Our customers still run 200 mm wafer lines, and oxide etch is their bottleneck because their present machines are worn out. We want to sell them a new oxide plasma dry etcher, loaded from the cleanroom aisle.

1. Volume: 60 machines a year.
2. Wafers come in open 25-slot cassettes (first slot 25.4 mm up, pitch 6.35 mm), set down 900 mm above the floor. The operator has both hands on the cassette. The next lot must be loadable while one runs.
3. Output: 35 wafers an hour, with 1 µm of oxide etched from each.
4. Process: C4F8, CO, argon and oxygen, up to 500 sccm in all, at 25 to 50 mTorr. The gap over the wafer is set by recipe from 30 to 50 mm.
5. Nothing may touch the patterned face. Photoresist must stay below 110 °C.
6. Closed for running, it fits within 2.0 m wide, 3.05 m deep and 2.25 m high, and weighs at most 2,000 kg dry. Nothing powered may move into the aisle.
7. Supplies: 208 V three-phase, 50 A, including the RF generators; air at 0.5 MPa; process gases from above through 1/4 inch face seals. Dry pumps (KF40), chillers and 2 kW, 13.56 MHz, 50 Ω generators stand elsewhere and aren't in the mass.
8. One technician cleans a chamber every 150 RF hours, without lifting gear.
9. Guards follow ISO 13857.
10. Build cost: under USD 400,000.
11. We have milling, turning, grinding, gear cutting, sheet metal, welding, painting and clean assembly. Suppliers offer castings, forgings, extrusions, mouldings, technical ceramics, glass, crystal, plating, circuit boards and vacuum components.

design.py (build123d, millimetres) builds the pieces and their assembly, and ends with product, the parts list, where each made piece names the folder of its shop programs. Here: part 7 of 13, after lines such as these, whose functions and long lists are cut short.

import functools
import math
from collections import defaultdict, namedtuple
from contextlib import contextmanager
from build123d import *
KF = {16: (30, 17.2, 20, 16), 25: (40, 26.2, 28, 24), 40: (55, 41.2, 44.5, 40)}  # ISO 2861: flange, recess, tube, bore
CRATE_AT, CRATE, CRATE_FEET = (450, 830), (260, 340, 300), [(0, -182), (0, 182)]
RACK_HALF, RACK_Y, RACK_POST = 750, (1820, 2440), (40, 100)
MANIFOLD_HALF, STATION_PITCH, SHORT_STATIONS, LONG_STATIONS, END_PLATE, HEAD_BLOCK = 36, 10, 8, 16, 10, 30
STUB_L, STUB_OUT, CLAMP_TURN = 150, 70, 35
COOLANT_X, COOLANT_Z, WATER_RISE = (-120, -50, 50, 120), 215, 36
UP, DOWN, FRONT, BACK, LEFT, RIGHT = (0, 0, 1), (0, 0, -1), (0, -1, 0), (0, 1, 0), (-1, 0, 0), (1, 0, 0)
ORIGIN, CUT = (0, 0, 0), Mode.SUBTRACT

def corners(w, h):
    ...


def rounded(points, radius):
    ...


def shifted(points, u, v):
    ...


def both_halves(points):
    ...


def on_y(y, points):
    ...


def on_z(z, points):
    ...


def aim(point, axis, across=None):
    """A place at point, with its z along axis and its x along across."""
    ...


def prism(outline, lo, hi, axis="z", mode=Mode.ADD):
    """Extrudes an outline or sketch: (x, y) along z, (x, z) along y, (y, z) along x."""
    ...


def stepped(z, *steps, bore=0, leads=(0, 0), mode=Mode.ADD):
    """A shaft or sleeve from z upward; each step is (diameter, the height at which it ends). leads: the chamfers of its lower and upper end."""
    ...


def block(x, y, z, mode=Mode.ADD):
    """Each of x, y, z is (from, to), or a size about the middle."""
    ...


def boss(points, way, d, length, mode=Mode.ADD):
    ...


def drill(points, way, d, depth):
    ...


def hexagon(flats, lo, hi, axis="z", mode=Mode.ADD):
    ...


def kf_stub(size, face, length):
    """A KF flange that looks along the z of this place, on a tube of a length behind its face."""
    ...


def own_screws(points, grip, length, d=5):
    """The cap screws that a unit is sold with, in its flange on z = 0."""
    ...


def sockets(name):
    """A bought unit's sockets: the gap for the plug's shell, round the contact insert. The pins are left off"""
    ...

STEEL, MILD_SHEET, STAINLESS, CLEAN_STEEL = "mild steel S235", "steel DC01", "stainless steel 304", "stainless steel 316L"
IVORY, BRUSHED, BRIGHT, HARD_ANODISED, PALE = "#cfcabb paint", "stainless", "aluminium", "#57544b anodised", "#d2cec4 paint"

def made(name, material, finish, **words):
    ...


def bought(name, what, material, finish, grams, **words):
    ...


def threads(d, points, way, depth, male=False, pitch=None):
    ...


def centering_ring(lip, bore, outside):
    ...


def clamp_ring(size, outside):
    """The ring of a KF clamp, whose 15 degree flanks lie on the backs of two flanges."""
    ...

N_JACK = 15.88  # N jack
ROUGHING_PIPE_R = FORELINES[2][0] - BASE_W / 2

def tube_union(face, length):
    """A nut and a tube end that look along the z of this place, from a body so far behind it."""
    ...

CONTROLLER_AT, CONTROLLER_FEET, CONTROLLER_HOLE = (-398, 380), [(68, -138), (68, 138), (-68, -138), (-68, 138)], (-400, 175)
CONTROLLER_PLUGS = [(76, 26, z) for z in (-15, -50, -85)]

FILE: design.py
@bought("Pressure controller", "throttle valve controller, 2 channels, 24 V, with four screws M4", "steel and electronics", "#4a4640 paint", 1800,
        threads=threads(4, on_y(0, CONTROLLER_FEET), FRONT, 4, True))
def make_pressure_controller():
    """A base plate, the controller, and under it its supply."""
    with BuildPart() as unit:
        prism(shifted(rounded(corners(118, 215), 8), 0, 38), 4, 46, "y")
        chamfer(unit.faces().sort_by(Axis.Y)[-1].edges(), 6)
        prism(rounded(corners(150, 296), 4), 0, 4, "y")
        prism(shifted(rounded(corners(88, 170), 4), -4, 30), 46, 50, "y")
        block((8, 20), (47, 50), (-25, 65), CUT)  # lamps
        block((-40, -12), (49, 50), (-10, 70), CUT)  # readout
        prism(shifted(rounded(corners(112, 66), 8), 0, -110), 4, 40, "y")
        with Locations(*[(-8, 40, -130 + 10 * k) for k in range(5)]):
            block(70, 4, 4, CUT)  # vents
        block((50, 66), (12, 38), (-105, 5))  # sockets
        with Locations(*CONTROLLER_PLUGS):
            prism(rounded(corners(14, 26), 3), -10, 0, "x")
        block((59, 63), (14, 32), (20, 90))  # terminals
        drill([(63, 23, 27 + 8 * k) for k in range(8)], LEFT, 5, 3)
        with Locations(aim(ORIGIN, BACK, RIGHT)):
            own_screws(CONTROLLER_FEET, 4, 8, 4)
    return unit.part


@made("Foreline stub", STAINLESS, BRUSHED)
def make_foreline_stub():
    with BuildPart() as stub:
        kf_stub(40, Location(), STUB_L)
    return stub.part


@bought("Centering ring KF40", "centering ring with O-ring, KF40", STAINLESS, BRUSHED, 14)
def make_centering_ring_kf40():
    return centering_ring(41, 39, 53)


@bought("Foreline clamp", "half of a two-screw stainless clamp KF40, with its wing screw M5", STAINLESS, BRUSHED, 95,
        threads=threads(5, [(42, -1, 0)], FRONT, 8, True) + threads(5, [(-42, 1, 0)], BACK, 8))
def make_foreline_clamp():
    """The half that lies toward +y. Its screw, toward +x, goes into the other half's lug."""
    with BuildPart() as half:
        clamp_ring(40, 34)
        for x in ((-49, -31), (31, 49)):
            block(x, 18, 16)
        block(120, (1, -40), 16, CUT)
        drill([(-42, 1, 0)], BACK, 5, 8)
        with Locations(aim((42, 0, 0), BACK, UP)):
            stepped(-9, (5, 9), (10, 17))
            prism(both_halves([(4, 11), (12, 18, 3), (10, 27, 3), (3, 17)]), -1.2, 1.2, "y")
    return half.part


COOLANT_TAIL = 70


@bought("Coolant coupling", "weld-in multiple coupling, four lines 1/2 with a flow switch 24 V in each return, four lines 1/4, self-sealing", STAINLESS, BRUSHED, 1650)
def make_coolant_coupling():
    with BuildPart() as coupling:
        prism(rounded(both_halves([(COOLANT_X[-1] + 20, -WATER_RISE - 14), (COOLANT_X[-1] + 20, 20)]), 4), 0, 3)
        with Locations(*[(x, -WATER_RISE, 0) for x in COOLANT_X]):  # water for the turbo pumps
            stepped(-COOLANT_TAIL, (13, 12), (18, 32))
            hexagon(17, 0, 8)
            drill([(0, 0, 32)], DOWN, 6, 32 + COOLANT_TAIL)
        with Locations(*[(x, 0, 0) for x in COOLANT_X[::3]]):
            stepped(-50, (26, -10))  # flow switch
        with Locations(*[(x, 0, 0) for x in COOLANT_X]):
            stepped(-COOLANT_TAIL, (20, 14), (28, 42))
            hexagon(27, 0, 10)
            drill([(0, 0, 42)], DOWN, 10, 42 + COOLANT_TAIL)
    return coupling.part


SERVICES = {"air": (5, 26), "nitrogen": (-7, -26)}


@bought("Service coupling", "weld-in plate with two bulkhead elbow unions 1/4", STAINLESS, BRUSHED, 260)
def make_service_coupling():
    with BuildPart() as coupling:
        prism(rounded(corners(38, 92), 4), 0, 2, "y")
        with Locations(*on_y(0, SERVICES.values())):
            boss([(0, -12, 0)], BACK, 9.5, 82)
            for y in ((2, 9), (16, 30)):
                hexagon(17, *y, "y")
            block(12, (-18, -6), (-12, 6))
            block(14, (63, 77), 14)
            tube_union(aim((0, 70, -28), DOWN), 28)
            drill([(0, -12, 0)], BACK, 4, 82)
            drill([(0, -12, 2)], DOWN, 6, 14)
    return coupling.part


@bought("RF inlet", "press-in bulkhead adapter, N jack to N jack, 50 ohm", "brass", "nickel", 45)
def make_rf_inlet():
    with BuildPart() as adapter:
        stepped(-18, (N_JACK, 20))
        hexagon(21, 0, 4)
        for z, way in ((-18, UP), (20, DOWN)):
            drill([(0, 0, z)], way, 8.1, 9)
        stepped(-14, (3, 16))
    return adapter.part


CROSS_Y, CROSS_LEG, STUB_END = 760, 65, RACK_Y[1] + STUB_OUT - STUB_L


@made("Roughing pipe", STAINLESS, BRUSHED)
def make_roughing_pipe():
    with BuildPart() as tube:
        stepped(0, (2 * ROUGHING_PIPE_R, STUB_END - CROSS_Y - CROSS_LEG), bore=KF[40][3])
    return tube.part


@bought("Roughing cross", "four-way cross 40, three KF40 flanges and a weld end", STAINLESS, BRUSHED, 520)
def make_roughing_cross():
    with BuildPart() as cross:
        block(48, 48, 48)
        boss([ORIGIN], BACK, KF[40][2], CROSS_LEG)
        for way in (LEFT, RIGHT, FRONT):
            kf_stub(40, aim(Vector(way) * CROSS_LEG, way), CROSS_LEG - 24)
        block(43, 43, 43, CUT)
        drill([(-30, 0, 0)], RIGHT, KF[40][3], 60)
        drill([(0, -30, 0)], BACK, KF[40][3], CROSS_LEG + 30)
    return cross.part


CRATE_THREADS = threads(5, on_z(0, CRATE_FEET), DOWN, 9, True)


def crate(name, slots):
    w, depth, h = CRATE
    with BuildPart() as unit:
        block(w, depth, (0, h))
        block(60, depth + 48, (0, 3))
        with GridLocations(0, depth / slots, 1, slots - 1):
            block(w, 2, (h - 3, h), CUT)
        with Locations(*[(0, end * depth / 2, 60 + 20 * k) for end in (1, -1) for k in range(10)]):
            block(w - 60, 8, 8, CUT)  # vents
        own_screws(CRATE_FEET, 3, 12)
        sockets(name)
    return unit.part


@bought("Servo crate", "crate of 10 servo and 3 stepper drives, 200 V 3 phase, with safe torque off, a 24 V supply and two captive screws M5", "steel and electronics", "#8d8f8c paint", 19000,
        threads=CRATE_THREADS)
def make_servo_crate():
    return crate("Servo crate", 13)


@bought("Control crate", "machine controller with I/O, two turbo drives, safety relay, 24 V 20 A supply with a 2 A fuse on each outlet, 5 V limited to 0.5 A, and two captive screws M5", "steel and electronics", "#8d8f8c paint", 14000,
        threads=CRATE_THREADS)
def make_control_crate():
    return crate("Control crate", 8)


# ---------------------------------------------------------------- assembly

PLACES, BODIES = defaultdict(list), defaultdict(list)
JOINS, JOINTS, STOPS, COUPLES, SPRINGS, DRIVES, TOOLS, CABLES, HARNESSES = [], [], [], [], [], [], [], [], []
ORDER = [[]]  # the main order, and above it the groups that are being built aside
# Screws and studs on what turns or slides go in with thread locker, of a vacuum grade inside the chambers.
# Covers, trims, catches and crates are screwed into 3 to 5 turns of sheet or tube wall, without rivet nuts
SIDES = {1: "Right", -1: "Left"}
STACKS = {"Valve manifold": SHORT_STATIONS, "Long valve manifold": LONG_STATIONS}  # a pair at each side of the rack, and on each inner pump post


def located(at):
    return at if isinstance(at, Location) else Pos(*at)


def several(items):
    return items if isinstance(items, list) else [items]


def about_face(side):
    """Turns a right-hand place round for the left side."""
    return Rot(0, 0, 90 - 90 * side)


def join(kind, copies, others):
    JOINS.extend([a, b, kind] for a in several(copies) for b in several(others))


def push_aside(moves):
    """What must stand off its place during the last step."""
    ORDER[-1][-1]["aside"] = moves
